Hi, I'd like us to add a right-angle planetary gearbox to the range. Our customers build small conveyors and pick-and-place axes, and a servo motor sticking straight out of the machine keeps hitting guards and people. I expect 1,500 a year. The motor is a 60 mm servo running at 3,000 rpm: 50 mm pilot 3 mm high, four holes on a 70 mm circle, plain 14 x 30 mm shaft with no key. The output must turn at 600 rpm. The machine plate has a 50 mm hole right through and four M5 threads on a 70 mm circle. Pulleys expect a 14 mm shaft ending 35 mm from the mounting face, with a 5 mm keyway.

It has to carry 25 Nm in normal running, both ways, and survive 50 Nm when a machine stops in an emergency. Belts pull sideways with 400 N at mid-key, and some pinions push or pull with 350 N along the shaft. Keep backlash under 15 arcmin. It should run 10,000 hours without fresh lubricant, in any position, in halls that are dusty and a bit oily but never hosed down. It sits in a 70 mm high slot, the motor's mounting face can be at most 80 mm from the output shaft's centreline, and fitters hold it up with one hand, so 2.3 kg at most.

Works cost should stay under €500. We have lathes, three- and five-axis mills, hobbing, broaching, grinding, honing, a sheet laser, welding and presses. Foundries, forges, moulders, heat treaters and platers are all within a day's drive, and catalogue parts are no problem.

**Design reasoning**

**What the gearbox must carry**

The ratio is 3,000/600 = 5. I size for 30 Nm, 450 N sideways and 430 N along the shaft, to leave margin over the brief. At 50 Nm the input side sees 50/5 = 10 Nm, or 10.6 Nm with the motor driving at an assumed 94% efficiency.

**Decisions**

1. **Turn the corner first, then reduce.** Bevels after the planetary stage would carry five times the torque. For equal tooth stress they grow by the cube root of 5, from 38 to 65 mm outside. That leaves 2.5 mm a side in the 70 mm slot for clearance and wall. So a 1:1 bevel pair sits at the input, and the planetary stage gives the whole 5:1.

2. **Planetary stage: 18, 27 and 72 teeth.** 1 + 72/18 = 5, and (72 + 18)/3 is whole, so three planets space evenly. Module 0.6 puts the ring's teeth on a 42 mm bore inside a 59.5 mm ring. At 50 Nm each planet takes 50/(3 x 0.0135) = 1,235 N, half at each mesh. Straight teeth cost less than helical ones and put no thrust on the sun.

3. **The sun floats.** A sun fixed in bearings would load the planets unevenly with every error in pin position. Here its teeth run on into a toothed socket in the intermediate shaft, and it centres itself between the planets. Pips at its ends leave 0.4 mm of end play.

4. **Loose needles in the planets.** A needle bearing with a machined outer ring, about 14 mm outside, would leave 0.35 mm under the planet's 14.7 mm root circle. Fourteen 2 mm needles running directly on pin and planet leave 1.8 mm.

5. **Output bearings back to back.** Two 17 x 35 x 10 angular contact bearings sit either side of a 2 mm web, with load centres 27 mm apart. The side load acts 17.5 mm ahead of the front centre, which carries 450 x 44.5/27 = 740 N. Under the side load alone, life is (6,400/740)³ million turns, about 18,000 h at 600 rpm. A 430 N pull as well loads the rear one with 0.39 x 292 + 0.76 x 918 = 812 N, for about 13,600 h. A shim under the circlip sets the preload. The carrier and shaft are one piece of 42CrMo4.

6. **Spiral bevels.** Both have 18 teeth of module 2. Over the 7.8 mm face the 35° spiral turns 20.7°, just more than the 20° tooth pitch, so one tooth takes over before the last lets go. The price is thrust that reverses with the torque. The hub therefore runs in a matched angular contact pair and the intermediate shaft in a double-row bearing, with a small floating bearing at its tail.

7. **Two settings for the bevel mesh.** A shim under the hub's bearings sets the contact pattern. A threaded bearing seat, M42 x 1, moves the driven bevel to set backlash. Neither setting undoes a press fit.

8. **A nut on one bevel, a flat cap on the other.** Two 5 mm thick M10 nuts would collide near the point where the axes meet. The cap reaches to 11 mm from that point, and the nut's corners sweep to 9.2 mm.

9. **The motor shaft goes inside the hub.** A separate coupling would put bearings, seal and the 30 mm shaft end to end: 47 + 5 + 30 = 82 mm, over the limit. The bored hub runs back under its outer bearing and puts the motor face at 71 mm. A collar squeezes four slit jaws onto the plain shaft. Its M5 screw at 9 Nm pulls about 9 kN. Levered about the collar's back, that presses with 18 kN, and 2 x 18,000 N x 0.1 x 7 mm gives 25 Nm, less what closing the jaws takes.

10. **Aluminium case, steel ring.** The motor adapter alone holds about 65 cm³. In steel it would add 0.34 kg and break the mass limit. The ring carries teeth, so it is nitrided 42CrMo4, nickel plated.

11. **Eight screws at the front joint.** An M4 at 2.8 Nm pulls 2.8/(0.2 x 0.004) = 3.5 kN. On the 53 mm circle, at 0.1 friction, eight hold 74 Nm. Four would hold 37 Nm and slip in an emergency stop. Four of the eight run through the ring into the angle housing.

**Making 1,500 a year within the cost**

- Angle housing: milled from 6061 billet. A casting would save only roughing, since every fit still needs cutting. Bores step outward so that tools reach them.
- Output housing and motor adapter: sawn bar or extrusion, turned and drilled. All three case pieces are black anodised with the fits masked.
- Ring: turned and broached, so its teeth run right through.
- Sun and planets: 31CrMoV9, hobbed in tempered steel and nitrided. With no quench the teeth keep their form and need no grinding, which serves the cost.
- Bevels: turned, then cut on five axes, because we have no bevel generator. Teeth run out at both ends.
- Shafts, hub and pins: turned and ground; the socket is broached into a relief.
- Bearing seat, cap and collar: turned. Mesh shim: laser cut. Plug: moulded nitrile rubber.
- Bought: bearings, needles, washers, other shims, keys, circlips, seal, nut and screws, all catalogue sizes.

**Putting it together**

1. Sort gears by tooth thickness and needles by gauge. Grease the needles into the planets, slide planets and washers into the carrier and press in the pins.
2. Fit the rear bearing, output housing, front bearing, shim and circlip. Add the ring, its four short screws and the sun.
3. Clip the double-row bearing into its seat. Press in the keyed intermediate shaft, then add bevel, nut and tail bearing.
4. Press the bearings onto the hub, then add key, bevel, cap and screw.
5. Screw the seat into the angle housing, lay in the mesh shim and wind the hub into mesh. Set pattern and backlash, then lock the thread. Draw out the hub, put 8 ml of grease round the bevels and wind it back in.
6. Fit the adapter with its seal and end play shim, and its four screws, then collar, circlip and plug.
7. Add 5 ml of grease round the planets, guide the sun into its socket and tighten the four long screws crosswise.

**Check against the brief**

- Speed: met, exactly 5:1. The input seal's lip runs at 3.9 m/s.
- Motor and machine faces, output shaft: met. Both faces have 50 mm pilot fits and 70 mm circles, with M5 threads for the motor and 5.5 mm holes for the plate; the 14 mm shaft ends at 35 mm and has a 5 mm keyway. The circlip stands 1 mm ahead of the pilot, which the through hole accepts.
- 25 Nm running, 50 Nm emergency: to be tested. At 50 Nm the shaft sees 190 MPa of shear on the 11 mm circle that its keyway leaves, and the pins at most 120 MPa in bending. Tooth stresses still have to be worked out.
- 400 N sideways, 350 N along: sized for 450 and 430 N; to be tested.
- Backlash under 15 arcmin: to be tested. It adds up to 11.7: planetary teeth 7.0, socket 1.9, bevels 1.5, needles 1.3. This depends on sorting the gears. Tooth errors and the driven bevel's end play, up to 0.01 mm, come on top and must be added in.
- 10,000 h without fresh lubricant: to be tested. The intermediate shaft's bearing is estimated at 15,000 h at 30 Nm always in its worse direction. Heat is open: 25 Nm at 600 rpm is 1,570 W, so 94% efficiency leaves 100 W, while the case's 0.04 m² sheds about 20 W to still air at a 50 K rise. The buyer must say how long 25 Nm lasts; the plate or added cooling must take the rest.
- Any position, dust, some oil: grease, sealed bearings, lip seal, joint sealant and plug; to be tested.
- Slot of 70 mm: met, 61.2 mm over the plug. Motor face within 80 mm: met, 71 mm.
- Mass of 2.3 kg at most: met, about 2.0 kg.
- Cost under €500: not costed. Unground teeth, bar stock and catalogue parts serve it. The bevels threaten it, at an estimated 76 minutes each on five axes. For 1,500 a year that is 3,800 machine hours, so capacity needs checking too. A gear firm with a generator should be asked for a price.

Other weak spots: the bevel flanks are not lapped, so noise needs checking, and only 1 mm of wall lies outside the M4 clearance holes in neck and ring.

design.py (build123d, millimetres) builds the pieces and their assembly, and ends with product, the parts list, where each made piece names the folder of its shop programs. Its other words: bodies: what moves as one, the first standing still; joins: how the copies of a body hold; joints: a tree, each at 0 in the pose drawn; couples: gears, screws, belts and cables; order: each copy with the way it comes from, and how far; show: about six seconds of the product at work; stands: false if it is held, hung or bolted down; mounted: what a wall, door or bench holds; planet: wheels on a carrier; yearly: how many are made in a year; spec: the ratings, loads, sizes and flows of such a product; fills: oil, gas, sand, potting or vacuum in a vessel, not drawn.

FILE: design.py
from math import acos, asin, atan, cos, degrees, log, pi, radians, sin, sqrt, tan

from build123d import *


# Case. Lengths along the output axis count from the flange's face.
FRAME = 60
HALF = FRAME / 2
FLANGE_D, FLANGE_T = 80, 9  # across the turned corners
PILOT_D, PILOT_H = 50, 3  # planetary square 60
MOUNT_PCD, MOUNT_HOLE = 70, 5.5  # planetary square 60; servo 60 has the same circle
BODY_D = 59.5  # neck and ring gear
RING_START, RING_END = 19, 41
APEX = 81  # where the two axes meet
CORNER = 4.5  # chamfer along angle housing and adapter
SLOPE = 22  # the cut rear corner
NOTCH_R = 3  # between the two legs
EDGE, BREAK = 0.5, 0.3  # chamfers: on spigots, bores and shaft ends; along the case's seams
SPIGOT_D, SPIGOT_H, RECESS_H = 46, 3, 3.3  # centres the case's pieces on each other
SLIP, PRESS = 0.01, 0.02  # on the diameter
GRIP = 0.01  # a bearing on its k5 journal or in its N6 bore
SHIM_T = 0.5  # each is picked at assembly by its measured thickness, to 0.01

# Screws of the case: M4, class 12.9, in pairs astride the diagonals; 2.8 Nm with thread locker
SCREW, SCREW_HOLE, SCREW_BORE = 4, 4.5, 8
SCREW_PCD, PAIR_ANGLE = 53, 11
LONG_ANGLE, SHORT_ANGLE = 45 - PAIR_ANGLE, 45 + PAIR_ANGLE
FRONT_SEAT, ADAPTER_SEAT = 8, 51  # where the heads bear
SHORT_SCREW, LONG_SCREW, ADAPTER_SCREW = 20, 45, 25
CASE_TAP, LONG_TAP = 12, 14  # depths of thread
CORE = {4: 3.3, 5: 4.2}  # tap drills
TAP_ROOM = 2.5  # drilled beyond a thread

# Ball bearings: bore, outside, width. All are sealed and greased for life
OUTPUT_BEARING = (17, 35, 10)  # two 7003A back to back, preloaded to 150 N; at 30 degrees their load centres lie 27 apart
HUB_BEARING = (20, 42, 12)  # a matched pair of 7004A back to back, preloaded when clamped; load centres 30 apart
BEVEL_BEARING = (17, 35, 14)  # 3003, double row; it takes the driven bevel's thrust both ways, and its two tight seats close its C3 clearance to 0.01 of end play at most
TAIL_BEARING = (7, 22, 7)  # 627
FRONT_BEARING_AT = -2.5
REAR_BEARING_AT = 9.5
WEB_BORE = 31  # the shoulder behind a bearing of 35
OUTPUT_SHIM, MESH_SHIM, PLAY_SHIM = (17, 24), (39, 41.8), (35, 45)  # bore and outside

# Circlips: groove diameter, groove width, thickness, width of the back, lug, plier hole, gap
SHAFT_CLIP = (16.2, 1.1, 1, 2.3, 3.8, 1.7, 3.3)  # DIN 471 17 x 1
BORE_CLIP = (37, 1.6, 1.5, 3.4, 5.4, 2.5, 6)  # DIN 472 35 x 1.5

# Output shaft
SHAFT_D, SHAFT_END, SHAFT_SHOULDER = 14, -35, -6
KEYWAY_W, KEYWAY_L, KEYWAY_DEPTH = 5, 20, 3  # DIN 6885 for a shaft of 14
KEYWAY_AT = SHAFT_END + 2.5 + KEYWAY_L / 2
END_THREAD, END_SINK = 5, 7  # a tapped centre hole
END_TAP = 12.5
SHAFT_POSE, CLIP_POSE = 196, 315
OUTPUT_SHIM_AT = FRONT_BEARING_AT - SHIM_T  # sets the bearings' preload, and is changed with pliers
OUTPUT_CLIP_AT = OUTPUT_SHIM_AT - SHAFT_CLIP[2]  # it bears on the groove's outer wall
JOURNAL_END = REAR_BEARING_AT + OUTPUT_BEARING[2]

# Planetary stage, 5:1
MODULE, PRESSURE_ANGLE = 0.6, 20
SUN_TEETH, PLANET_TEETH, PLANETS = 18, 27, 3
RING_TEETH = SUN_TEETH + 2 * PLANET_TEETH
RATIO = 1 + RING_TEETH / SUN_TEETH
ORBIT = MODULE * (SUN_TEETH + PLANET_TEETH) / 2
RING_BORE, RING_FILLET = MODULE * (RING_TEETH - 2), 0.17  # height of the round root
BACKLASH, RING_BACKLASH = 0.02, 0.015  # taken off the planets' teeth and off the ring's; the gears are sorted by tooth thickness
GEAR_MID, PLANET_W = 30.5, 12
CAGE_D, CAGE_L, CAGE_ROOM_D = 40, 20, 41
CAGE_SHOULDER_D = 19.5  # the abutment of a 7003; the pin holes pass it
CAGE_START, CAGE_END = GEAR_MID - CAGE_L / 2, GEAR_MID + CAGE_L / 2
CAGE_BORE, CAGE_FLOOR = 14, 23  # room for the sun
WINDOW_W, WINDOW_H, WINDOW_R, WINDOW_FLOOR = 22, 13.2, 3, 3
PIN_HOLE, PIN_LEAD = 7, (0.3, 1)
PIN_D = PIN_HOLE + PRESS
NEEDLE_D, NEEDLE_L, NEEDLES, NEEDLE_PLAY = 2, 11.8, 14, 0.005  # a full complement between pin and planet, its gauge class picked for this play, C = 9.7 kN
PLANET_BORE = PIN_D + 2 * NEEDLE_D + NEEDLE_PLAY
THRUST_OD, THRUST_T = 13, 0.5  # DIN 988

# The sun floats, so that the planets share the load: its teeth run on into a toothed socket of the intermediate shaft
SUN_L, SUN_LEAD, SUN_END_PLAY = 26, 1, 0.4
PIP_D, PIP_H = 4, 0.8  # at each end; they keep the teeth off the floors of carrier and socket
SUN_MID = CAGE_FLOOR + SUN_END_PLAY / 2 + PIP_H + SUN_L / 2
SOCKET_BORE, SOCKET_ROOT, SOCKET_BACKLASH = 10.3, 12.3, 0.015
SOCKET_RELIEF_D, SOCKET_RELIEF_W = 12.8, 5  # the broach runs out in it, and leaves its chips there
SOCKET_FLOOR = APEX - (2 * SUN_MID - CAGE_FLOOR)

# Spiral bevel stage, 1:1. From here on, lengths count from the apex
BEVEL_MODULE, BEVEL_TEETH, SPIRAL_ANGLE, BEVEL_BACKLASH = 2, 18, 35, 0.04
CROWN = 0.008  # each flank falls away so far at toe and heel
BEVEL_R = BEVEL_MODULE * BEVEL_TEETH / 2
PITCH_CONE = radians(45)
CONE_L = BEVEL_R / sin(PITCH_CONE)
TIP_CONE = PITCH_CONE + atan(0.9 * BEVEL_MODULE / CONE_L)
ROOT_CONE = PITCH_CONE - atan(1.1 * BEVEL_MODULE / CONE_L)
BEVEL_OD, BEVEL_BORE = 38, 12
BEVEL_FRONT, BEVEL_HEEL, BEVEL_BACK = 12.5, 20.5, 23
BEVEL_FACE = CONE_L - BEVEL_FRONT / cos(PITCH_CONE)
HUB_COLLAR_D, SHAFT_COLLAR_D = 25, 21  # each bevel clamps its bearings' inner rings between two such collars
NOTCH_FILLET = 0.5  # in each bevel's keyway and at its collar
CAP_D, CAP_T, CAP_SPIGOT_D, CAP_SINK, CAP_SCREW_L = 16, 1.5, 11.8, 9, 12  # flush, so that the other shaft's nut passes it
NOSE_START, NOSE_END = BEVEL_FRONT + CAP_T + 0.5, BEVEL_BACK + 0.5  # clear of cap and gear
KEY_W, KEY_L, KEY_IN_SHAFT, KEY_IN_HUB = 4, 8, 2.5, 1.8  # DIN 6885 for a shaft of 12
KEY_AT = (NOSE_START + NOSE_END) / 2
BEVEL_ROOM = [(BEVEL_OD + 1, 13.5), (33, 10)]  # diameter and floor of the bores round each gear

# Intermediate shaft
BEVEL_BEARING_END = BEVEL_BACK + BEVEL_BEARING[2]
BORE_CLIP_AT = BEVEL_BACK - BORE_CLIP[2]
NUT_THREAD, NUT_PITCH, NUT_AF, NUT_H, THREAD_END = 10, 1, 16, 5, 5.5
RELIEF_D, RELIEF_W = 8.5, 1.5
TAIL_D, TAIL_JOURNAL, TAIL_START = 8.8, TAIL_BEARING[0] + GRIP / 2, -17  # k5 is less on so small a seat
TAIL_END = TAIL_START - TAIL_BEARING[2]
THREAD_LEAD = (NUT_THREAD - TAIL_D) / 2
TAIL_FLOOR = TAIL_END - 0.5  # the 627 floats in the housing
TAIL_ROOM_D, TAIL_RELIEF_D, TAIL_RELIEF_H = 23, 18, 1
TAIL_LEAD = (TAIL_ROOM_D - TAIL_BEARING[1]) / 2 / tan(radians(59))  # the drill's point leads the 627 in

# Bearing seat: screwed in or out, by 0.3 at most, it sets the bevels' backlash; thread locker then holds it
SEAT_D, SEAT_THREAD, SEAT_PITCH = 40, 42, 1  # the plain part centres it
SEAT_START, SEAT_THREAD_START, SEAT_END = 20, 30, BEVEL_BEARING_END + 2
SEAT_SLOT = (4, 1.2)  # for a peg spanner
SEAT_RELIEF_D, SEAT_RELIEF_START, SEAT_RELIEF_END = 42.4, 27, 29  # in the housing

# Input side
SEAM, MOTOR_FACE = 36, 71
MOTOR_SHAFT_L, MOTOR_RECESS_H = 30, 4  # servo 60
HUB_BORE, MOTOR_RECESS_D = 14.025, 50.02  # servo 60: 14 F7 and 50 G7
MOTOR_THREAD, MOTOR_TAP = 5, 12  # servo 60
MESH_SHIM_AT = BEVEL_BACK - SHIM_T  # under the outer rings, it sets the contact pattern; the hub draws out by hand, and its gear passes the shim
HUB_BEARINGS_END = BEVEL_BACK + 2 * HUB_BEARING[2]
BOSS_END = HUB_BEARINGS_END - 0.5  # the angle housing's boss holds both bearings and centres the adapter
ADAPTER_FLOOR = HUB_BEARINGS_END + SHIM_T  # clamps the outer rings through the end play shim
SEAL = (HUB_COLLAR_D, 35, 5)  # flush with the clamp room's floor; it comes off with the adapter
LAND_END, LAND_NOSE_D, SEAL_LEAD = 51, 22.5, (0.3, 0.8)  # cones lead the seal onto its land and into its bore
CLAMP_ROOM_D, CLAMP_ROOM_FLOOR = 43, 53
HUB_FLOOR, HUB_END = MOTOR_FACE - MOTOR_SHAFT_L - 1, MOTOR_FACE - MOTOR_RECESS_H
HUB_SLIT = 1  # two slits make four like jaws, so the collar grips however it is turned
HUB_TAP = 13  # for the cap's screw
CLAMP_BORE, CLAMP_OD, CLAMP_W, CLAMP_SLIT, CLAMP_PLAY = 17, 36, 11, 1.5, 0.02
CLAMP_AT, CLAMP_OFFSET = 59.5, 12  # the screw, under the plug
CLAMP_START, CLAMP_END = CLAMP_AT - CLAMP_W / 2, CLAMP_AT + CLAMP_W / 2  # between the hub's shoulder and a circlip
CLAMP_SCREW, CLAMP_SCREW_L, CLAMP_HOLE, CLAMP_COUNTERBORE, CLAMP_SEAT = 5, 16, 5.5, 9, 7.5  # class 12.9, 9 Nm
BALANCE_FLAT = 16  # from the axis; it balances slit, counterbore and screw to 4 g mm
PLUG_D, PLUG_H = 10, 1.2
PLUG_HOLE, PLUG_SHANK_L, PLUG_CORE = 8, 6, 5
PLUG_SHANK_D = PLUG_HOLE + PRESS
PLUG_RIB_D, PLUG_RIB_R, PLUG_RIB_PITCH = 8.4, 0.5, 2  # the hole squeezes the wall at each rib by an eighth

CUT = Mode.SUBTRACT
UP = (Align.CENTER, Align.CENTER, Align.MIN)


def rod(d, z0, z1, mode=Mode.ADD):
    """A cylinder on the z axis, between two heights."""
    with Locations((0, 0, min(z0, z1))):
        Cylinder(d / 2, abs(z1 - z0), align=UP, mode=mode)


def rims(piece, *places):
    """The round edges about the z axis at each (diameter, height)."""
    return [e for e in piece.edges().filter_by(GeomType.CIRCLE) for d, z in places if abs(2 * e.radius - d) < 1e-3 and (e.arc_center - (0, 0, z)).length < 1e-3]


def cone(d0, d1, z0, z1, mode=Mode.ADD):
    """A cone on the z axis, from a lower height to a higher one."""
    with Locations((0, 0, z0)):
        Cone(d0 / 2, d1 / 2, z1 - z0, align=UP, mode=mode)


def tapped(d, depth):
    """A blind tapped hole down from the current places."""
    with Locations(Rot(X=180)):
        Cylinder(d / 2, depth, align=UP, mode=CUT)
        Cylinder(CORE[d] / 2, depth + TAP_ROOM, align=UP, mode=CUT)
        with Locations((0, 0, depth + TAP_ROOM)):
            Cone(CORE[d] / 2, 0, CORE[d] / 2 / tan(radians(70)), align=UP, mode=CUT)


def four(pcd, angle):
    return PolarLocations(pcd / 2, 4, angle)


def keyway(shaft_d, at, length, width, depth):
    """A closed keyway on the +x side of a shaft."""
    with BuildSketch(Plane((shaft_d / 2 - depth, 0, at), (0, 0, 1), (1, 0, 0)), mode=Mode.PRIVATE) as slot:
        SlotOverall(length, width)
    extrude(slot.sketch, depth, mode=CUT)


def tooth(teeth, root, tip, backlash=0):
    """Five points up each involute flank of the tooth on +x, as (radius, degrees)."""
    base = MODULE * teeth / 2 * cos(radians(PRESSURE_ANGLE))
    involute = lambda r: tan(acos(min(base / r, 1))) - acos(min(base / r, 1))
    half = (pi / 2 - backlash / MODULE) / teeth + involute(MODULE * teeth / 2)
    start = max(base, root + 0.1)
    radii = [root] + [start + (tip - start) * k / 4 for k in range(5)]
    return [(r, degrees(half - involute(r))) for r in radii]


def polar(r, angle):
    return r * cos(radians(angle)), r * sin(radians(angle))


def spur_outline(teeth, flank, crest=0):
    """With a crest, each tooth ends in an arc of that height."""
    rise, fall = ([polar(r, side * half) for r, half in flank] for side in (-1, 1))
    (root, root_half), tip = flank[0], flank[-1][0]
    with BuildLine(mode=Mode.PRIVATE) as pitch:
        for points in (rise, fall):
            Line(*points[:2])
            Spline(*points[1:])
        ThreePointArc(rise[-1], (tip + crest, 0), fall[-1])
        RadiusArc(fall[0], polar(root, 360 / teeth - root_half), -root)
    return Face(Wire([edge.rotate(Axis.Z, 360 * k / teeth) for k in range(teeth) for edge in pitch.edges()]))


def spur_gear(teeth, width, lead, backlash=0):
    """The teeth are chamfered at both ends, to slide into mesh."""
    root, tip, over = MODULE * (teeth / 2 - 1.25), MODULE * (teeth / 2 + 1), 0.1
    with BuildPart(mode=Mode.PRIVATE) as gear:
        Cylinder(tip + over, width)
        chamfer(gear.edges().filter_by(GeomType.CIRCLE), lead + over)
        extrude(spur_outline(teeth, tooth(teeth, root, tip, backlash)), width, both=True, mode=Mode.INTERSECT)
    return gear.part


RING_GAPS = spur_outline(RING_TEETH, tooth(RING_TEETH, RING_BORE / 2, MODULE * (RING_TEETH / 2 + 1.05), -RING_BACKLASH), RING_FILLET)
SOCKET_GAPS = spur_outline(SUN_TEETH, tooth(SUN_TEETH, SOCKET_BORE / 2, SOCKET_ROOT / 2, -SOCKET_BACKLASH))


def make_output_housing():
    bore, nose = OUTPUT_BEARING[1], RING_START + SPIGOT_H
    with BuildPart() as housing:
        with BuildSketch():
            Rectangle(FRAME, FRAME)
            Circle(FLANGE_D / 2, mode=Mode.INTERSECT)
        extrude(amount=FLANGE_T)
        rod(PILOT_D, -PILOT_H, 0)
        rod(BODY_D, FLANGE_T, RING_START)
        rod(SPIGOT_D - SLIP, RING_START, nose)
        rod(WEB_BORE, -PILOT_H, nose, CUT)
        rod(bore, -PILOT_H, FRONT_BEARING_AT + OUTPUT_BEARING[2], CUT)
        rod(bore, REAR_BEARING_AT, nose, CUT)
        rod(CAGE_ROOM_D, JOURNAL_END, nose, CUT)
        chamfer(rims(housing, (PILOT_D, -PILOT_H), (bore, JOURNAL_END), (SPIGOT_D - SLIP, nose)), EDGE)
        chamfer(rims(housing, (bore, -PILOT_H)), BREAK)
        with four(MOUNT_PCD, 45):
            Hole(MOUNT_HOLE / 2)
        for angle in (LONG_ANGLE, SHORT_ANGLE):
            with four(SCREW_PCD, angle):
                Hole(SCREW_HOLE / 2)
                rod(SCREW_BORE, -PILOT_H, FRONT_SEAT, CUT)
    return housing.part


def make_ring_gear():
    length = RING_END - RING_START
    with BuildPart() as ring:
        rod(BODY_D, 0, length)
        rod(SPIGOT_D, 0, RECESS_H, CUT)
        rod(SPIGOT_D, length - RECESS_H, length, CUT)
        chamfer(rims(ring, (SPIGOT_D, 0), (SPIGOT_D, length)), EDGE)
        chamfer(rims(ring, (BODY_D, 0), (BODY_D, length)), BREAK)
        with four(SCREW_PCD, LONG_ANGLE):
            Hole(SCREW_HOLE / 2)
        with four(SCREW_PCD, SHORT_ANGLE), Locations(Rot(X=180)):
            tapped(SCREW, CASE_TAP)
        extrude(RING_GAPS, length, both=True, mode=CUT)
    return ring.part


def make_output_shaft():
    journal, (groove_d, groove_w) = OUTPUT_BEARING[0] + GRIP, SHAFT_CLIP[:2]
    with BuildPart() as shaft:
        rod(SHAFT_D, SHAFT_END, SHAFT_SHOULDER)
        rod(journal, SHAFT_SHOULDER, OUTPUT_CLIP_AT)
        rod(groove_d, OUTPUT_CLIP_AT, OUTPUT_CLIP_AT + groove_w)
        rod(journal, OUTPUT_CLIP_AT + groove_w, JOURNAL_END)
        rod(CAGE_SHOULDER_D, JOURNAL_END, CAGE_START)
        rod(CAGE_D, CAGE_START, CAGE_END)
        chamfer(rims(shaft, (SHAFT_D, SHAFT_END), (journal, SHAFT_SHOULDER), (CAGE_D, CAGE_START), (CAGE_D, CAGE_END)), EDGE)
        rod(CAGE_BORE, CAGE_FLOOR, CAGE_END, CUT)
        with Locations(Pos(Z=SHAFT_END) * Rot(X=180)):
            tapped(END_THREAD, END_TAP)
        with Locations((0, 0, SHAFT_END)):
            Cone(END_SINK / 2, 0, END_SINK / 2 / tan(radians(30)), align=UP, mode=CUT)  # centre for grinding
        keyway(SHAFT_D, KEYWAY_AT, KEYWAY_L, KEYWAY_W, KEYWAY_DEPTH)
        with PolarLocations(ORBIT, PLANETS):
            rod(PIN_HOLE, CAGE_START, CAGE_END, CUT)
        with BuildSketch(*[Plane.YZ.rotated((0, 0, 360 * k / PLANETS)).offset(WINDOW_FLOOR) for k in range(PLANETS)]):
            with Locations((0, GEAR_MID)):
                RectangleRounded(WINDOW_W, WINDOW_H, WINDOW_R)
        extrude(amount=CAGE_D / 2, mode=CUT)
    return shaft.part


def make_planet():
    with BuildPart() as planet:
        add(spur_gear(PLANET_TEETH, PLANET_W, EDGE, BACKLASH))
        Hole(PLANET_BORE / 2)
    return planet.part


def make_planet_pin():
    """It is pressed in with its tapered end first."""
    with BuildPart() as pin:
        cone(PIN_D - 2 * PIN_LEAD[0], PIN_D, 0, PIN_LEAD[1])
        rod(PIN_D, PIN_LEAD[1], CAGE_L)
    return pin.part


def make_sun():
    with BuildPart() as sun:
        add(spur_gear(SUN_TEETH, SUN_L, SUN_LEAD))
        Cylinder(PIP_D / 2, SUN_L + 2 * PIP_H)
    return sun.part


BEVEL_BLANK = [(BEVEL_FRONT * tan(TIP_CONE), BEVEL_FRONT), (BEVEL_OD / 2, BEVEL_OD / 2 / tan(TIP_CONE)), (BEVEL_OD / 2, 2 * BEVEL_R - BEVEL_OD / 2),
               (2 * BEVEL_R - BEVEL_HEEL, BEVEL_HEEL)]


def bevel_gap(z, hand):
    """The gap between two teeth at height z: spherical involutes, crowned, and wound along a logarithmic spiral."""
    base = asin(sin(PITCH_CONE) * cos(atan(tan(radians(PRESSURE_ANGLE)) / cos(radians(SPIRAL_ANGLE)))))
    involute = lambda cone: acos(cos(cone) / cos(base)) / sin(base) - acos(tan(base) / tan(cone)) if cone > base else 0
    crown = lambda cone: CROWN * (2 * (CONE_L - z / cos(cone)) / BEVEL_FACE - 1) ** 2 / (z * tan(cone))
    half = lambda cone: pi / 2 / BEVEL_TEETH + BEVEL_BACKLASH / 4 / BEVEL_R + crown(cone) + involute(cone) - involute(PITCH_CONE)
    twist = lambda cone: hand * tan(radians(SPIRAL_ANGLE)) / sin(PITCH_CONE) * log(z / cos(cone) / CONE_L)
    cones = [ROOT_CONE + (TIP_CONE - ROOT_CONE) * k / 6 for k in range(8)]
    left, right = ([polar(z * tan(c), degrees(twist(c) + side * half(c))) for c in cones] for side in (1, -1))
    with BuildSketch(Plane.XY.offset(z), mode=Mode.PRIVATE) as gap:
        with BuildLine():
            Spline(*right)
            Line(right[-1], left[-1])
            Spline(*reversed(left))
            Line(left[0], right[0])
        make_face()
    return gap.sketch


def make_bevel(hand, collar):
    gap = loft([bevel_gap(BEVEL_FRONT - 0.5 + (BEVEL_HEEL - BEVEL_FRONT) * k / 5, hand) for k in range(6)])
    with BuildPart() as gear:
        with BuildSketch(Plane.XZ):
            Polygon((BEVEL_BORE / 2, BEVEL_FRONT), *BEVEL_BLANK, (BEVEL_BORE / 2, BEVEL_HEEL), align=None)
        revolve(axis=Axis.Z)
        rod(collar, BEVEL_HEEL, BEVEL_BACK)
        Hole(BEVEL_BORE / 2)
        chamfer(rims(gear, (BEVEL_BORE, BEVEL_BACK)), EDGE)
        fillet(rims(gear, (collar, BEVEL_HEEL)), NOTCH_FILLET)
        with BuildSketch():
            RectangleRounded(BEVEL_BORE / 2 + KEY_IN_HUB, KEY_W, NOTCH_FILLET, align=(Align.MIN, Align.CENTER))
        extrude(amount=BEVEL_BACK, mode=CUT)
        with PolarLocations(0, BEVEL_TEETH):
            add(gap, mode=CUT)
    return gear.part


def make_driving_bevel():
    return make_bevel(1, HUB_COLLAR_D)


def make_driven_bevel():
    return make_bevel(-1, SHAFT_COLLAR_D)


def make_bevel_cap():
    with BuildPart() as cap:
        rod(CAP_D, 0, CAP_T)
        rod(CAP_SPIGOT_D, -CAP_T, 0)
        with Locations((0, 0, CAP_T)):
            CounterSinkHole(SCREW_HOLE / 2, CAP_SINK / 2, counter_sink_angle=90)
    return cap.part


def make_intermediate_shaft():
    nose, journal = BEVEL_BORE + PRESS, BEVEL_BEARING[0] + GRIP
    with BuildPart() as shaft:
        rod(TAIL_JOURNAL, TAIL_END, TAIL_START)
        rod(TAIL_D, TAIL_START, THREAD_END)
        cone(TAIL_D, NUT_THREAD, THREAD_END, THREAD_END + THREAD_LEAD)
        rod(NUT_THREAD, THREAD_END + THREAD_LEAD, NOSE_START - RELIEF_W)
        rod(RELIEF_D, NOSE_START - RELIEF_W, NOSE_START)
        rod(nose, NOSE_START, NOSE_END)
        rod(journal, NOSE_END, BEVEL_BEARING_END)
        rod(SHAFT_COLLAR_D, BEVEL_BEARING_END, SEAT_END)
        chamfer(rims(shaft, (TAIL_JOURNAL, TAIL_END), (nose, NOSE_START), (journal, NOSE_END)), EDGE)
        keyway(BEVEL_BORE, KEY_AT, KEY_L, KEY_W, KEY_IN_SHAFT)
        rod(SOCKET_RELIEF_D, SOCKET_FLOOR, SOCKET_FLOOR + SOCKET_RELIEF_W, CUT)
        extrude(Pos(Z=SOCKET_FLOOR) * SOCKET_GAPS, SEAT_END - SOCKET_FLOOR, dir=(0, 0, 1), mode=CUT)
        cone(0, SOCKET_BORE + 2 * EDGE, SEAT_END - SOCKET_BORE / 2 - EDGE, SEAT_END, CUT)
    return shaft.part


def make_bearing_seat():
    pilot, bore = SEAT_D - SLIP, BEVEL_BEARING[1] - GRIP
    with BuildPart() as seat:
        rod(pilot, SEAT_START, SEAT_THREAD_START)
        rod(SEAT_THREAD, SEAT_THREAD_START, SEAT_END)
        Hole(WEB_BORE / 2)
        rod(bore, SEAT_START, BEVEL_BEARING_END, CUT)
        rod(BORE_CLIP[0], BORE_CLIP_AT, BORE_CLIP_AT + BORE_CLIP[1], CUT)
        chamfer(rims(seat, (pilot, SEAT_START), (SEAT_THREAD, SEAT_THREAD_START), (SEAT_THREAD, SEAT_END)), EDGE)
        chamfer(rims(seat, (bore, SEAT_START)), BREAK)
        with Locations((0, 0, SEAT_END - SEAT_SLOT[1])):
            Box(2 * SEAT_THREAD, *SEAT_SLOT, align=UP, mode=CUT)
    return seat.part


def make_mesh_shim():
    return make_ring(*MESH_SHIM, SHIM_T)


def make_input_hub():
    nose, journal, (groove_d, groove_w) = BEVEL_BORE + PRESS, HUB_BEARING[0] + GRIP, SHAFT_CLIP[:2]
    with BuildPart() as hub:
        rod(nose, NOSE_START, NOSE_END)
        rod(journal, NOSE_END, HUB_BEARINGS_END)
        rod(HUB_COLLAR_D, HUB_BEARINGS_END, LAND_END)
        cone(HUB_COLLAR_D, LAND_NOSE_D, LAND_END, CLAMP_START)
        rod(CLAMP_BORE - CLAMP_PLAY, CLAMP_START, CLAMP_END)
        rod(groove_d, CLAMP_END, CLAMP_END + groove_w)
        rod(CLAMP_BORE - CLAMP_PLAY, CLAMP_END + groove_w, HUB_END)
        rod(HUB_BORE, HUB_FLOOR, HUB_END, CUT)
        chamfer(rims(hub, (nose, NOSE_START), (journal, NOSE_END), (HUB_BORE, HUB_END)), EDGE)
        with Locations(Pos(Z=NOSE_START) * Rot(X=180)):
            tapped(SCREW, HUB_TAP)
        keyway(BEVEL_BORE, KEY_AT, KEY_L, KEY_W, KEY_IN_SHAFT)
        with Locations(Pos(Z=CLAMP_START), Pos(Z=CLAMP_START) * Rot(Z=90)):
            Box(HUB_SLIT, CLAMP_OD, HUB_END - CLAMP_START, align=UP, mode=CUT)
    return hub.part


def make_clamp_collar():
    with BuildPart() as collar:
        Cylinder(CLAMP_OD / 2, CLAMP_W)
        Hole(CLAMP_BORE / 2)
        chamfer(collar.edges().filter_by(GeomType.CIRCLE), EDGE)
        Box(CLAMP_OD, CLAMP_SLIT, CLAMP_W, align=(Align.MIN, Align.CENTER, Align.CENTER), mode=CUT)
        with Locations(Pos(X=CLAMP_OFFSET) * Rot(X=-90)):
            rod(CLAMP_SCREW, -CLAMP_OD / 2, 0, CUT)
            rod(CLAMP_HOLE, 0, CLAMP_SEAT, CUT)
            rod(CLAMP_COUNTERBORE, CLAMP_SEAT, CLAMP_OD / 2, CUT)
        with Locations((-BALANCE_FLAT, 0)):
            Box(CLAMP_OD, CLAMP_OD, CLAMP_W, align=(Align.MAX, Align.CENTER, Align.CENTER), mode=CUT)
    return collar.part


# The two axes as seen from the apex, each pointing out of the angle housing
TO_SUN = Plane((0, 0, 0), (0, 1, 0), (-1, 0, 0))
TO_MOTOR = Plane((0, 0, 0), (-1, 0, 0), (0, 1, 0))
RING_FACE = APEX - RING_END
PLAN = [(-RING_FACE, -HALF), (HALF - SLOPE, -HALF), (HALF, SLOPE - HALF), (HALF, SEAM), (-HALF, SEAM), (-HALF, HALF), (-RING_FACE, HALF)]


def make_angle_housing():
    spigot, bore, nose = SPIGOT_D - SLIP, HUB_BEARING[1], RING_FACE + SPIGOT_H
    with BuildPart() as housing:
        with BuildSketch() as plan:
            Polygon(*PLAN, align=None)
            fillet(plan.vertices().sort_by_distance((-HALF, HALF, 0))[0], NOTCH_R)
        extrude(amount=HALF, both=True)
        chamfer([e for e in housing.edges().filter_by(Plane.XY) if -RING_FACE + 0.1 < e.center().X and e.center().Y < SEAM - 0.1], CORNER)
        chamfer(housing.edges().group_by(Axis.X)[0] + housing.edges().group_by(Axis.Y)[-1], BREAK)
        for side, face, end in ((TO_SUN, RING_FACE, nose), (TO_MOTOR, SEAM, BOSS_END)):
            with Locations(side):
                rod(spigot, face, end - EDGE)
                cone(spigot, spigot - 2 * EDGE, end - EDGE, end)
                for d, floor in BEVEL_ROOM:
                    rod(d, floor, end, CUT)
        with Locations(TO_SUN):
            rod(SEAT_THREAD, SEAT_RELIEF_END, nose, CUT)
            rod(SEAT_RELIEF_D, SEAT_RELIEF_START, SEAT_RELIEF_END, CUT)
            rod(SEAT_D, SEAT_START - 1, nose, CUT)
            rod(TAIL_ROOM_D, TAIL_START, nose, CUT)
            cone(TAIL_BEARING[1], TAIL_ROOM_D, TAIL_START - TAIL_LEAD, TAIL_START, CUT)
            rod(TAIL_BEARING[1], TAIL_FLOOR, TAIL_START, CUT)
            rod(TAIL_RELIEF_D, TAIL_FLOOR - TAIL_RELIEF_H, TAIL_FLOOR, CUT)
        with Locations(TO_MOTOR):
            rod(bore, MESH_SHIM_AT, BOSS_END, CUT)
            cone(bore, bore + 2 * EDGE, BOSS_END - EDGE, BOSS_END, CUT)
        with Locations(TO_SUN.offset(RING_FACE)), four(SCREW_PCD, -LONG_ANGLE):
            tapped(SCREW, LONG_TAP)
        with Locations(TO_MOTOR.offset(SEAM)), four(SCREW_PCD, LONG_ANGLE):
            tapped(SCREW, CASE_TAP)
    return housing.part


def make_motor_adapter():
    with BuildPart() as adapter:
        with BuildSketch(Plane.XY.offset(SEAM)) as section:
            Rectangle(FRAME, FRAME)
            chamfer(section.vertices(), CORNER)
        extrude(amount=MOTOR_FACE - SEAM)
        Hole(SEAL[1] / 2)
        rod(SPIGOT_D, SEAM, ADAPTER_FLOOR, CUT)
        rod(CLAMP_ROOM_D, CLAMP_ROOM_FLOOR, MOTOR_FACE, CUT)
        rod(MOTOR_RECESS_D, MOTOR_FACE - MOTOR_RECESS_H, MOTOR_FACE, CUT)
        chamfer(rims(adapter, (SPIGOT_D, SEAM), (MOTOR_RECESS_D, MOTOR_FACE)), EDGE)
        cone(SEAL[1], SEAL[1] + 2 * SEAL_LEAD[0], CLAMP_ROOM_FLOOR - SEAL_LEAD[1], CLAMP_ROOM_FLOOR, CUT)
        with four(SCREW_PCD, LONG_ANGLE):
            rod(SCREW_HOLE, SEAM, ADAPTER_SEAT, CUT)
            rod(SCREW_BORE, ADAPTER_SEAT, MOTOR_FACE, CUT)
        with Locations((0, 0, MOTOR_FACE)), four(MOUNT_PCD, 45):
            tapped(MOTOR_THREAD, MOTOR_TAP)
        with Locations(Pos(CLAMP_OFFSET, HALF, CLAMP_AT) * Rot(X=-90)):
            CounterSinkHole(PLUG_HOLE / 2, PLUG_HOLE / 2 + BREAK, HALF, 90)
    return adapter.part


def make_access_plug():
    with BuildPart() as plug:
        rod(PLUG_D, 0, PLUG_H)
        fillet(rims(plug, (PLUG_D, PLUG_H)), 0.6)
        rod(PLUG_SHANK_D, -PLUG_SHANK_L, 0)
        chamfer(rims(plug, (PLUG_SHANK_D, -PLUG_SHANK_L)), EDGE)
        with Locations((0, 0, -PLUG_RIB_PITCH), (0, 0, -2 * PLUG_RIB_PITCH)):
            Torus(PLUG_RIB_D / 2 - PLUG_RIB_R, PLUG_RIB_R)
        rod(PLUG_CORE, -PLUG_SHANK_L, 0, CUT)
    return plug.part


# Bought parts
def make_ring(bore, outside, width, edge=0, at=0):
    with BuildPart() as ring:
        rod(outside, at, at + width)
        Hole(bore / 2)
        if edge:
            chamfer(ring.edges().filter_by(GeomType.CIRCLE), edge)
    return ring.part


def make_shim(bore, outside, thickness=SHIM_T):
    return make_ring(bore + 0.06, outside - 0.1, thickness)


def make_bearing(bore, outside, width):
    """Inner ring, outer ring, and the seals with the balls between them."""
    wall = (outside - bore) / 4
    return (make_ring(bore, bore + wall, width, 0.4), make_ring(outside - wall, outside, width, 0.4),
            make_ring(bore + wall + 0.1, outside - wall, width - 1, at=0.5))


def make_needle():
    with BuildPart() as needle:
        Cylinder(NEEDLE_D / 2, NEEDLE_L)
        chamfer(needle.edges().filter_by(GeomType.CIRCLE), 0.2)
    return needle.part


def make_circlip(size, side=1):
    """DIN 471 on a shaft, or with side = -1 DIN 472 in a bore; the gap is at -y."""
    groove, _, thickness, back, lug, eye, gap = size
    r, across = groove / 2, gap / 2 + eye
    with BuildPart() as clip:
        with BuildSketch():
            if side < 0:
                Circle(r)
            with Locations((0, side * 0.2 * back)):
                Circle(r + side * 0.8 * back, mode=Mode.ADD if side > 0 else CUT)
            with Locations(*[(x, -sqrt((r + side * (lug - eye)) ** 2 - across**2)) for x in (-across, across)]):
                Circle(eye)
                Circle(eye / 2, mode=CUT)
            Circle(r, mode=CUT if side > 0 else Mode.INTERSECT)
            Rectangle(gap + 0.2, groove, align=(Align.CENTER, Align.MAX), mode=CUT)
        extrude(amount=thickness)
    return clip.part


def make_seal():
    """The air side lies on z = 0."""
    shaft, outside, width = SEAL
    section = [(0.93, 0), (1, 0.1), (1, 1), (0.72, 1), (0.72, 0.28), (0.3, 0.28), (0.38, 0.95), (0.25, 0.95), (0, 0.72), (0.22, 0.28), (0.22, 0)]
    with BuildPart() as seal:
        with BuildSketch(Plane.XZ):
            Polygon(*[((shaft + u * (outside - shaft)) / 2, v * width) for u, v in section], align=None)
        revolve(axis=Axis.Z)
    return seal.part


def make_key():
    with BuildPart() as key:
        with BuildSketch():
            SlotOverall(KEY_L, KEY_W)
        extrude(amount=KEY_W)
        chamfer(key.edges().filter_by(Plane.XY), 0.25)
    return key.part


def make_screw(d, length):
    """ISO 4762."""
    head, socket = {4: (7, 3), 5: (8.5, 4)}[d]
    with BuildPart() as screw:
        rod(d, -length, 0)
        rod(head, 0, d)
        chamfer(rims(screw, (d, -length), (head, d)), d / 10)
        with BuildSketch(Plane.XY.offset(d)):
            RegularPolygon(socket / 2, 6, major_radius=False)
        extrude(amount=-0.55 * d, mode=CUT)
    return screw.part


def make_cap_screw():
    """ISO 10642."""
    with BuildPart() as screw:
        rod(SCREW, -CAP_SCREW_L, 0)
        Cone(SCREW / 2, CAP_SINK / 2, (CAP_SINK - SCREW) / 2, align=(Align.CENTER, Align.CENTER, Align.MAX))
        with BuildSketch():
            RegularPolygon(2.5 / 2, 6, major_radius=False)
        extrude(amount=-1.8, mode=CUT)
    return screw.part


def make_nut():
    """ISO 8675."""
    with BuildPart() as nut:
        with BuildSketch():
            RegularPolygon(NUT_AF / 2, 6, major_radius=False)
        extrude(amount=NUT_H)
        Hole(NUT_THREAD / 2)
    return nut.part

PLANET_ANGLES = [SHAFT_POSE + 360 * k / PLANETS for k in range(PLANETS)]

if __name__ == "__main__":
    output = Plane((0, 0, HALF), (0, 1, 0), (1, 0, 0)).location
    apex = Pos(APEX, 0, HALF)
    middle, motor = apex * TO_SUN.location, apex * TO_MOTOR.location
    hub = motor * Rot(Z=90)
    flip = Rot(X=180)
    pins = [output * Rot(Z=a) * Pos(ORBIT, 0, GEAR_MID) for a in PLANET_ANGLES]
    key_seat = Pos(BEVEL_BORE / 2 - KEY_IN_SHAFT, 0, KEY_AT) * Rot(Y=90)
    clamp = motor * Pos(CLAMP_OFFSET, 0, CLAMP_AT) * Rot(X=-90)
    output_seats = [output * Pos(Z=z) for z in (FRONT_BEARING_AT, REAR_BEARING_AT)]
    hub_seats = [motor * Pos(Z=BEVEL_BACK + k * HUB_BEARING[2]) for k in range(2)]
    bevel_seat, tail_seat = middle * Pos(Z=BEVEL_BACK), middle * Pos(Z=TAIL_END)
    b7003, b7004, b3003, b627 = (make_bearing(*size) for size in (OUTPUT_BEARING, HUB_BEARING, BEVEL_BEARING, TAIL_BEARING))
    planet, needle, pin, key = make_planet(), make_needle(), make_planet_pin(), make_key()
    thrust, clip = make_shim(PIN_HOLE, THRUST_OD, THRUST_T), make_circlip(SHAFT_CLIP)
    short, long, medium = (make_screw(SCREW, length) for length in (SHORT_SCREW, LONG_SCREW, ADAPTER_SCREW))
    assembly = Compound(children=[
        apex * make_angle_housing(),  # Angle housing-1
        output * make_output_housing(),  # Output housing-1
        output * Pos(Z=RING_START) * make_ring_gear(),  # Ring gear-1
        motor * make_motor_adapter(),  # Motor adapter-1
        clamp * Pos(Z=HALF) * make_access_plug(),  # Access plug-1
        output * Rot(Z=SHAFT_POSE) * make_output_shaft(),  # Output shaft-1
        *[p * Rot(Z=-a * RING_TEETH / PLANET_TEETH) * planet for p, a in zip(pins, PLANET_ANGLES)],  # Planet
        output * Pos(Z=SUN_MID) * make_sun(),  # Sun gear-1
        middle * make_intermediate_shaft(),  # Intermediate shaft-1
        middle * make_bearing_seat(),  # Bearing seat-1
        middle * make_driven_bevel(),  # Driven bevel gear-1
        hub * make_driving_bevel(),  # Driving bevel gear-1
        hub * make_input_hub(),  # Input hub-1
        hub * Pos(Z=BEVEL_FRONT) * flip * make_bevel_cap(),  # Bevel cap-1
        motor * Pos(Z=CLAMP_AT) * make_clamp_collar(),  # Clamp collar-1
        *[p * Pos(Z=-CAGE_L / 2) * pin for p in pins],  # Planet pin
        motor * Pos(Z=MESH_SHIM_AT) * make_mesh_shim(),  # Mesh shim-1
        *[p * n * needle for p in pins for n in PolarLocations((PLANET_BORE + PIN_D) / 4, NEEDLES)],  # Needle roller
        *[p * side * Pos(Z=PLANET_W / 2 + 0.05) * thrust for p in pins for side in (flip, Pos())],  # Thrust washer
        *[seat * b7003[0] for seat in output_seats],  # Output bearing inner ring
        *[seat * b7003[1] for seat in output_seats],  # Output bearing outer ring
        *[seat * b7003[2] for seat in output_seats],  # Output bearing seals
        bevel_seat * b3003[0],  # Bevel bearing inner ring-1
        bevel_seat * (b3003[1] + b3003[2]),  # Bevel bearing outer ring-1
        *[seat * b7004[0] for seat in hub_seats],  # Hub bearing inner ring
        *[seat * (b7004[1] + b7004[2]) for seat in hub_seats],  # Hub bearing outer ring
        tail_seat * b627[0],  # Tail bearing inner ring-1
        tail_seat * (b627[1] + b627[2]),  # Tail bearing outer ring-1
        motor * Pos(Z=HUB_BEARINGS_END) * make_shim(*PLAY_SHIM),  # End play shim-1
        output * Pos(Z=OUTPUT_SHIM_AT) * make_shim(*OUTPUT_SHIM),  # Output shim-1
        *[axis * key_seat * key for axis in (middle, hub)],  # Bevel key
        output * Pos(Z=OUTPUT_CLIP_AT) * Rot(Z=CLIP_POSE) * clip,  # Output circlip-1
        middle * Pos(Z=BORE_CLIP_AT) * make_circlip(BORE_CLIP, -1),  # Bore circlip-1
        motor * Pos(Z=CLAMP_END + SHAFT_CLIP[1] - SHAFT_CLIP[2]) * clip,  # Hub circlip-1
        motor * Pos(Z=CLAMP_ROOM_FLOOR) * flip * make_seal(),  # Input seal-1
        middle * Pos(Z=BEVEL_FRONT) * flip * make_nut(),  # Bevel nut-1
        hub * Pos(Z=BEVEL_FRONT - CAP_T) * flip * make_cap_screw(),  # Bevel screw-1
        clamp * Pos(Z=CLAMP_SEAT) * make_screw(CLAMP_SCREW, CLAMP_SCREW_L),  # Clamp screw-1
        *[output * p * Pos(Z=FRONT_SEAT) * flip * short for p in four(SCREW_PCD, SHORT_ANGLE)],  # Ring screw
        *[output * p * Pos(Z=FRONT_SEAT) * flip * long for p in four(SCREW_PCD, LONG_ANGLE)],  # Case screw
        *[motor * p * Pos(Z=ADAPTER_SEAT) * medium for p in four(SCREW_PCD, LONG_ANGLE)],  # Adapter screw
    ])


def made(name, material, finish, **more):
    return {name: {"folder": name.lower().replace(" ", "_"), "material": material, "finish": finish, **more}}


def bought(name, what, finish="steel", material="steel", **more):
    return {name: {"bought": what, "material": material, "finish": finish, **more}}


def thread(male, d, pitch, start, end):
    return [{"male": male, "d": d, "pitch": pitch, "from": start, "to": end}]


def copies(name, n):
    return [f"{name}-{k + 1}" for k in range(n)]


def put(names, way=None, travel=40, **more):
    return {"put": [names] if isinstance(names, str) else names, **({"from": way, "travel": travel} if way else {}), **more}


def rings(bearing, n=1):
    return [f"{bearing} bearing {ring} ring-{n}" for ring in ("inner", "outer")]


ALUMINIUM, SHAFT_STEEL, GEAR_STEEL = "aluminium 6061-T6", "alloy steel 42CrMo4", "nitriding steel 31CrMoV9"
BLACK = "black anodised"
FRONT, REAR, MOTOR, INWARD, TOP = [-1, 0, 0], [1, 0, 0], [0, 1, 0], [0, -1, 0], [0, 0, 1]
EACH = range(1, PLANETS + 1)
OUTWARD = {n: [0, *polar(1, a)] for n, a in zip(EACH, PLANET_ANGLES)}
ROLLERS = {n: copies("Needle roller", PLANETS * NEEDLES)[(n - 1) * NEEDLES:n * NEEDLES] for n in EACH}
B7003 = "sealed angular contact ball bearing 7003A-2RS, 17 x 35 x 10, 30 deg, C 6.4 kN"
B7004 = "sealed angular contact ball bearing 7004A-2RS, 20 x 42 x 12, 30 deg, matched DB, C 10.8 kN"
B3003 = "sealed double-row angular contact ball bearing 3003-2RS C3, 17 x 35 x 14, C 9.2 kN"
B627 = "sealed ball bearing 627-2RS, 7 x 22 x 7, C 3.4 kN"
RATED_NM = 30

product = {
    "name": "Right-angle planetary gearbox, size 60, 5:1",
    "yearly": 1500,
    "pieces": {
        # The flange's face and the angle housing's face toward the ring are masked in anodising and stay bright; here each piece has one finish
        **made("Angle housing", ALUMINIUM, BLACK, threads=thread(False, SEAT_THREAD, SEAT_PITCH, [-RING_FACE - SPIGOT_H, 0, 0], [-SEAT_RELIEF_END, 0, 0])),
        **made("Output housing", ALUMINIUM, BLACK),
        **made("Motor adapter", ALUMINIUM, BLACK),
        **made("Ring gear", SHAFT_STEEL, "nickel"),
        **made("Output shaft", SHAFT_STEEL, "ground steel"),
        **made("Intermediate shaft", SHAFT_STEEL, "ground steel"),
        **made("Input hub", SHAFT_STEEL, "ground steel"),
        **made("Bearing seat", "free-cutting steel 11SMnPb30", "steel", threads=thread(True, SEAT_THREAD, SEAT_PITCH, [0, 0, SEAT_THREAD_START], [0, 0, SEAT_END])),
        **made("Planet pin", "bearing steel 100Cr6", "ground steel"),
        **made("Mesh shim", "spring steel", "steel"),
        # All teeth are finish-cut in tempered steel and then nitrided: there is no quench, so they keep their form
        **made("Sun gear", GEAR_STEEL, "steel"),
        **made("Planet", GEAR_STEEL, "steel"),
        **made("Driving bevel gear", GEAR_STEEL, "steel"),
        **made("Driven bevel gear", GEAR_STEEL, "steel"),
        **made("Bevel cap", SHAFT_STEEL, "steel"),
        **made("Clamp collar", SHAFT_STEEL, "blackened steel"),
        **made("Access plug", "rubber NBR", "black rubber"),
        **bought("Output bearing inner ring", B7003),
        **bought("Output bearing outer ring", B7003),
        **bought("Output bearing seals", B7003, "black rubber"),  # two rubber seals and the steel balls as one ring
        # The outer rings of the next three bearings include their balls and seals
        **bought("Bevel bearing inner ring", B3003),
        **bought("Bevel bearing outer ring", B3003),
        **bought("Hub bearing inner ring", B7004),
        **bought("Hub bearing outer ring", B7004),
        **bought("Tail bearing inner ring", B627),
        **bought("Tail bearing outer ring", B627),
        **bought("Needle roller", "needle roller DIN 5402-3 2 x 11.8, G2", "ground steel", "bearing steel 100Cr6, hardened, 60 HRC"),
        **bought("Thrust washer", "shim ring 7 x 13 x 0.5, steel, DIN 988", material="spring steel, hardened"),
        **bought("End play shim", "shim ring 35 x 45 x 0.5, steel, DIN 988"),
        **bought("Output shim", "shim ring 17 x 24 x 0.5, steel, DIN 988"),
        **bought("Bevel key", "parallel key DIN6885 A 4 x 4 x 8, steel C45", material="steel C45"),
        **bought("Output circlip", "shaft circlip DIN 471 17 x 1, groove 16.2 x 1.1", "blackened steel", "spring steel"),
        **bought("Hub circlip", "shaft circlip DIN 471 17 x 1, groove 16.2 x 1.1", "blackened steel", "spring steel"),
        **bought("Bore circlip", "bore circlip DIN 472 35 x 1.5, groove 37 x 1.6", "blackened steel", "spring steel"),
        **bought("Input seal", "rotary shaft seal 25 x 35 x 5, type A, fkm", "black rubber", "rubber FKM"),
        **bought("Bevel nut", f"thin hexagon nut ISO 8675 M{NUT_THREAD}x{NUT_PITCH}", "zinc steel", threads=thread(False, NUT_THREAD, NUT_PITCH, [0, 0, 0], [0, 0, NUT_H])),
        **bought("Bevel screw", f"ISO10642 M{SCREW}x{CAP_SCREW_L}", "blackened steel"),
        **bought("Clamp screw", f"ISO4762 M{CLAMP_SCREW}x{CLAMP_SCREW_L}", "blackened steel"),  # bought with a nylon locking patch
        **bought("Ring screw", f"ISO4762 M{SCREW}x{SHORT_SCREW}", "blackened steel"),
        **bought("Case screw", f"ISO4762 M{SCREW}x{LONG_SCREW}", "blackened steel"),
        **bought("Adapter screw", f"ISO4762 M{SCREW}x{ADAPTER_SCREW}", "blackened steel"),
    },
    "bodies": {
        "case": ["Angle housing-1"],
        "input": ["Input hub-1", "Driving bevel gear-1", "Bevel key-2", "Bevel cap-1", "Bevel screw-1", *copies("Hub bearing inner ring", 2),
                  "Hub circlip-1", "Clamp collar-1", "Clamp screw-1"],
        "sun": ["Intermediate shaft-1", "Sun gear-1", "Driven bevel gear-1", "Bevel key-1", "Bevel nut-1", "Bevel bearing inner ring-1", "Tail bearing inner ring-1"],
        "output": ["Output shaft-1", "Output circlip-1", "Output shim-1", *copies("Output bearing inner ring", 2), *copies("Planet pin", PLANETS),
                   *copies("Needle roller", PLANETS * NEEDLES), *copies("Thrust washer", 2 * PLANETS)],  # needles orbit their pins and washers are free to turn
        **{f"planet {n}": [f"Planet-{n}"] for n in EACH},
    },
    "joins": [  # liquid sealant also closes the case's three spigoted joints, but holds nothing
        ["Driven bevel gear-1", "Intermediate shaft-1", "press"],
        ["Driving bevel gear-1", "Input hub-1", "press"],
        ["Clamp collar-1", "Input hub-1", "clamp"],
        *[[f"Planet pin-{n}", "Output shaft-1", "press"] for n in EACH],
        *[[f"Output bearing inner ring-{n}", "Output shaft-1", "press"] for n in (1, 2)],
        *[[f"Hub bearing inner ring-{n}", "Input hub-1", "press"] for n in (1, 2)],
        ["Bevel bearing inner ring-1", "Intermediate shaft-1", "press"],
        ["Bevel bearing outer ring-1", "Bearing seat-1", "press"],
        ["Tail bearing inner ring-1", "Intermediate shaft-1", "press"],
        ["Output circlip-1", "Output shaft-1", "snap"],
        ["Hub circlip-1", "Input hub-1", "snap"],
        ["Bore circlip-1", "Bearing seat-1", "snap"],
        ["Input seal-1", "Motor adapter-1", "press"],
        ["Access plug-1", "Motor adapter-1", "press"],
        ["Bevel screw-1", "Input hub-1", "glue"],  # thread locker, here and in the next four lines
        ["Bevel nut-1", "Intermediate shaft-1", "glue"],
        ["Bearing seat-1", "Angle housing-1", "glue"],
        *[[screw, "Ring gear-1", "glue"] for screw in copies("Ring screw", 4)],
        *[[screw, "Angle housing-1", "glue"] for screw in copies("Case screw", 4) + copies("Adapter screw", 4)],
    ],
    "joints": [
        {"name": "input", "type": "hinge", "on": "case", "moves": "input", "at": [APEX, SEAM, HALF], "axis": MOTOR},
        {"name": "sun", "type": "hinge", "on": "case", "moves": "sun", "at": [APEX - BEVEL_BEARING_END, 0, HALF], "axis": REAR},
        {"name": "output", "type": "hinge", "on": "case", "moves": "output", "at": [FLANGE_T, 0, HALF], "axis": REAR},
        *[{"name": f"planet {n}", "type": "hinge", "on": "output", "moves": f"planet {n}", "axis": REAR,
           "at": [GEAR_MID, ORBIT * OUTWARD[n][1], HALF + ORBIT * OUTWARD[n][2]]} for n in EACH],
    ],
    "couples": [
        {"follows": "sun", "drive": "input", "ratio": 1, "between": ["Driven bevel gear-1", "Driving bevel gear-1"]},
        {"follows": "output", "drive": "sun", "ratio": 1 / RATIO, "between": ["Planet-1", "Sun gear-1"], "planet": True},
        *[{"follows": f"planet {n}", "drive": "output", "ratio": -RING_TEETH / PLANET_TEETH, "between": [f"Planet-{n}", "Ring gear-1"], "planet": True}
          for n in EACH],
    ],
    "order": [
        # Grease holds the needles in each planet until its pin is in
        *[{"group": f"planet {n}", "steps": [put(f"Planet-{n}"), put(ROLLERS[n][::2], REAR, 15), put(ROLLERS[n][1::2], REAR, 15)]} for n in EACH],
        {"group": "carrier", "steps": [
            put("Output shaft-1"),
            *[step for n in EACH for step in (put([f"Thrust washer-{2 * n - 1}", f"Thrust washer-{2 * n}"], OUTWARD[n], 20),
                                              put(f"@planet {n}", OUTWARD[n], 20), put(f"Planet pin-{n}", REAR, 25))],
            put([*rings("Output", 2), "Output bearing seals-2"], FRONT, 60)]},
        {"group": "head", "steps": [
            put("Output housing-1"),
            put("@carrier", REAR, 60),
            put([*rings("Output", 1), "Output bearing seals-1"], FRONT, 50),
            put("Output shim-1", FRONT),
            put("Output circlip-1", FRONT),
            put("Ring gear-1", REAR, 30),
            put(copies("Ring screw", 4), FRONT, 35),
            put("Sun gear-1", REAR, 25)]},
        {"group": "keyed shaft", "steps": [put("Intermediate shaft-1"), put("Bevel key-1", MOTOR, 10)]},
        {"group": "sun shaft", "steps": [
            put("Bearing seat-1"),
            put(rings("Bevel"), REAR, 20),
            put("Bore circlip-1", REAR, 10),
            put("@keyed shaft", FRONT, 65),
            put("Driven bevel gear-1", REAR, 55),
            put("Bevel nut-1", REAR),
            put(rings("Tail"), REAR, 10)]},
        {"group": "hub", "steps": [
            put("Input hub-1"),
            put(rings("Hub", 2), INWARD),
            put(rings("Hub", 1), INWARD, 30),
            put("Bevel key-2", TOP, 25),
            put("Driving bevel gear-1", INWARD, 15),
            put("Bevel cap-1", INWARD, 5),
            put("Bevel screw-1", INWARD, 15)]},
        {"group": "adapter", "steps": [put("Motor adapter-1"), put("Input seal-1", MOTOR, 25), put("End play shim-1", INWARD, 15)]},
        {"group": "clamp", "steps": [put("Clamp collar-1"), put("Clamp screw-1", TOP, 30)]},
        put("Angle housing-1"),
        put("@sun shaft", FRONT, 70),
        put("Mesh shim-1", MOTOR, 30),
        put("@hub", MOTOR, 40, lead=190, at=[APEX, 0, HALF]),  # wound into mesh along the spiral
        put("@adapter", MOTOR),
        put(copies("Adapter screw", 4), MOTOR, 50),
        put("@clamp", MOTOR, 20),
        put("Hub circlip-1", MOTOR, 10),
        put("Access plug-1", TOP, 10),
        put("@head", FRONT, 25),
        put(copies("Case screw", 4), FRONT, 60),
    ],
    "show": [{"move": {"input": 360 * RATIO}, "seconds": 6, "steady": True}],
    "fills": [{"in": "Ring gear-1", "of": "grease", "litres": 0.005},  # of the 13 ml free round the planets
              {"in": "Angle housing-1", "of": "grease", "litres": 0.008}],  # of the 21 ml free round the bevels
    "stands": False,
    "mounted": ["Output housing-1"],
    "spec": {
        "mates": [["Output housing-1", "planetary square 60"],
                  ["Output shaft-1", "keyed shaft 14"],
                  ["Motor adapter-1", "servo 60 input"]],
        "work": [{"drive": "input", "by": "motor", "out": "output", "travel": 360 / RATIO, "newtons": 1000 * RATED_NM, "rated": 1000 * RATED_NM / RATIO / 0.94}],
        "loads": [{"joint": "output", "newton_metres": RATED_NM},
                  {"on": "Output shaft-1", "newtons": 450, "way": [0, 0, -1], "at": [KEYWAY_AT, 0, HALF]},
                  {"on": "Output shaft-1", "newtons": 430, "way": REAR, "at": [SHAFT_END, 0, HALF]}],
        "size": [APEX + HALF - SHAFT_END, HALF + MOTOR_FACE, FRAME + PLUG_H],
        "grams": 2000,
    },
}
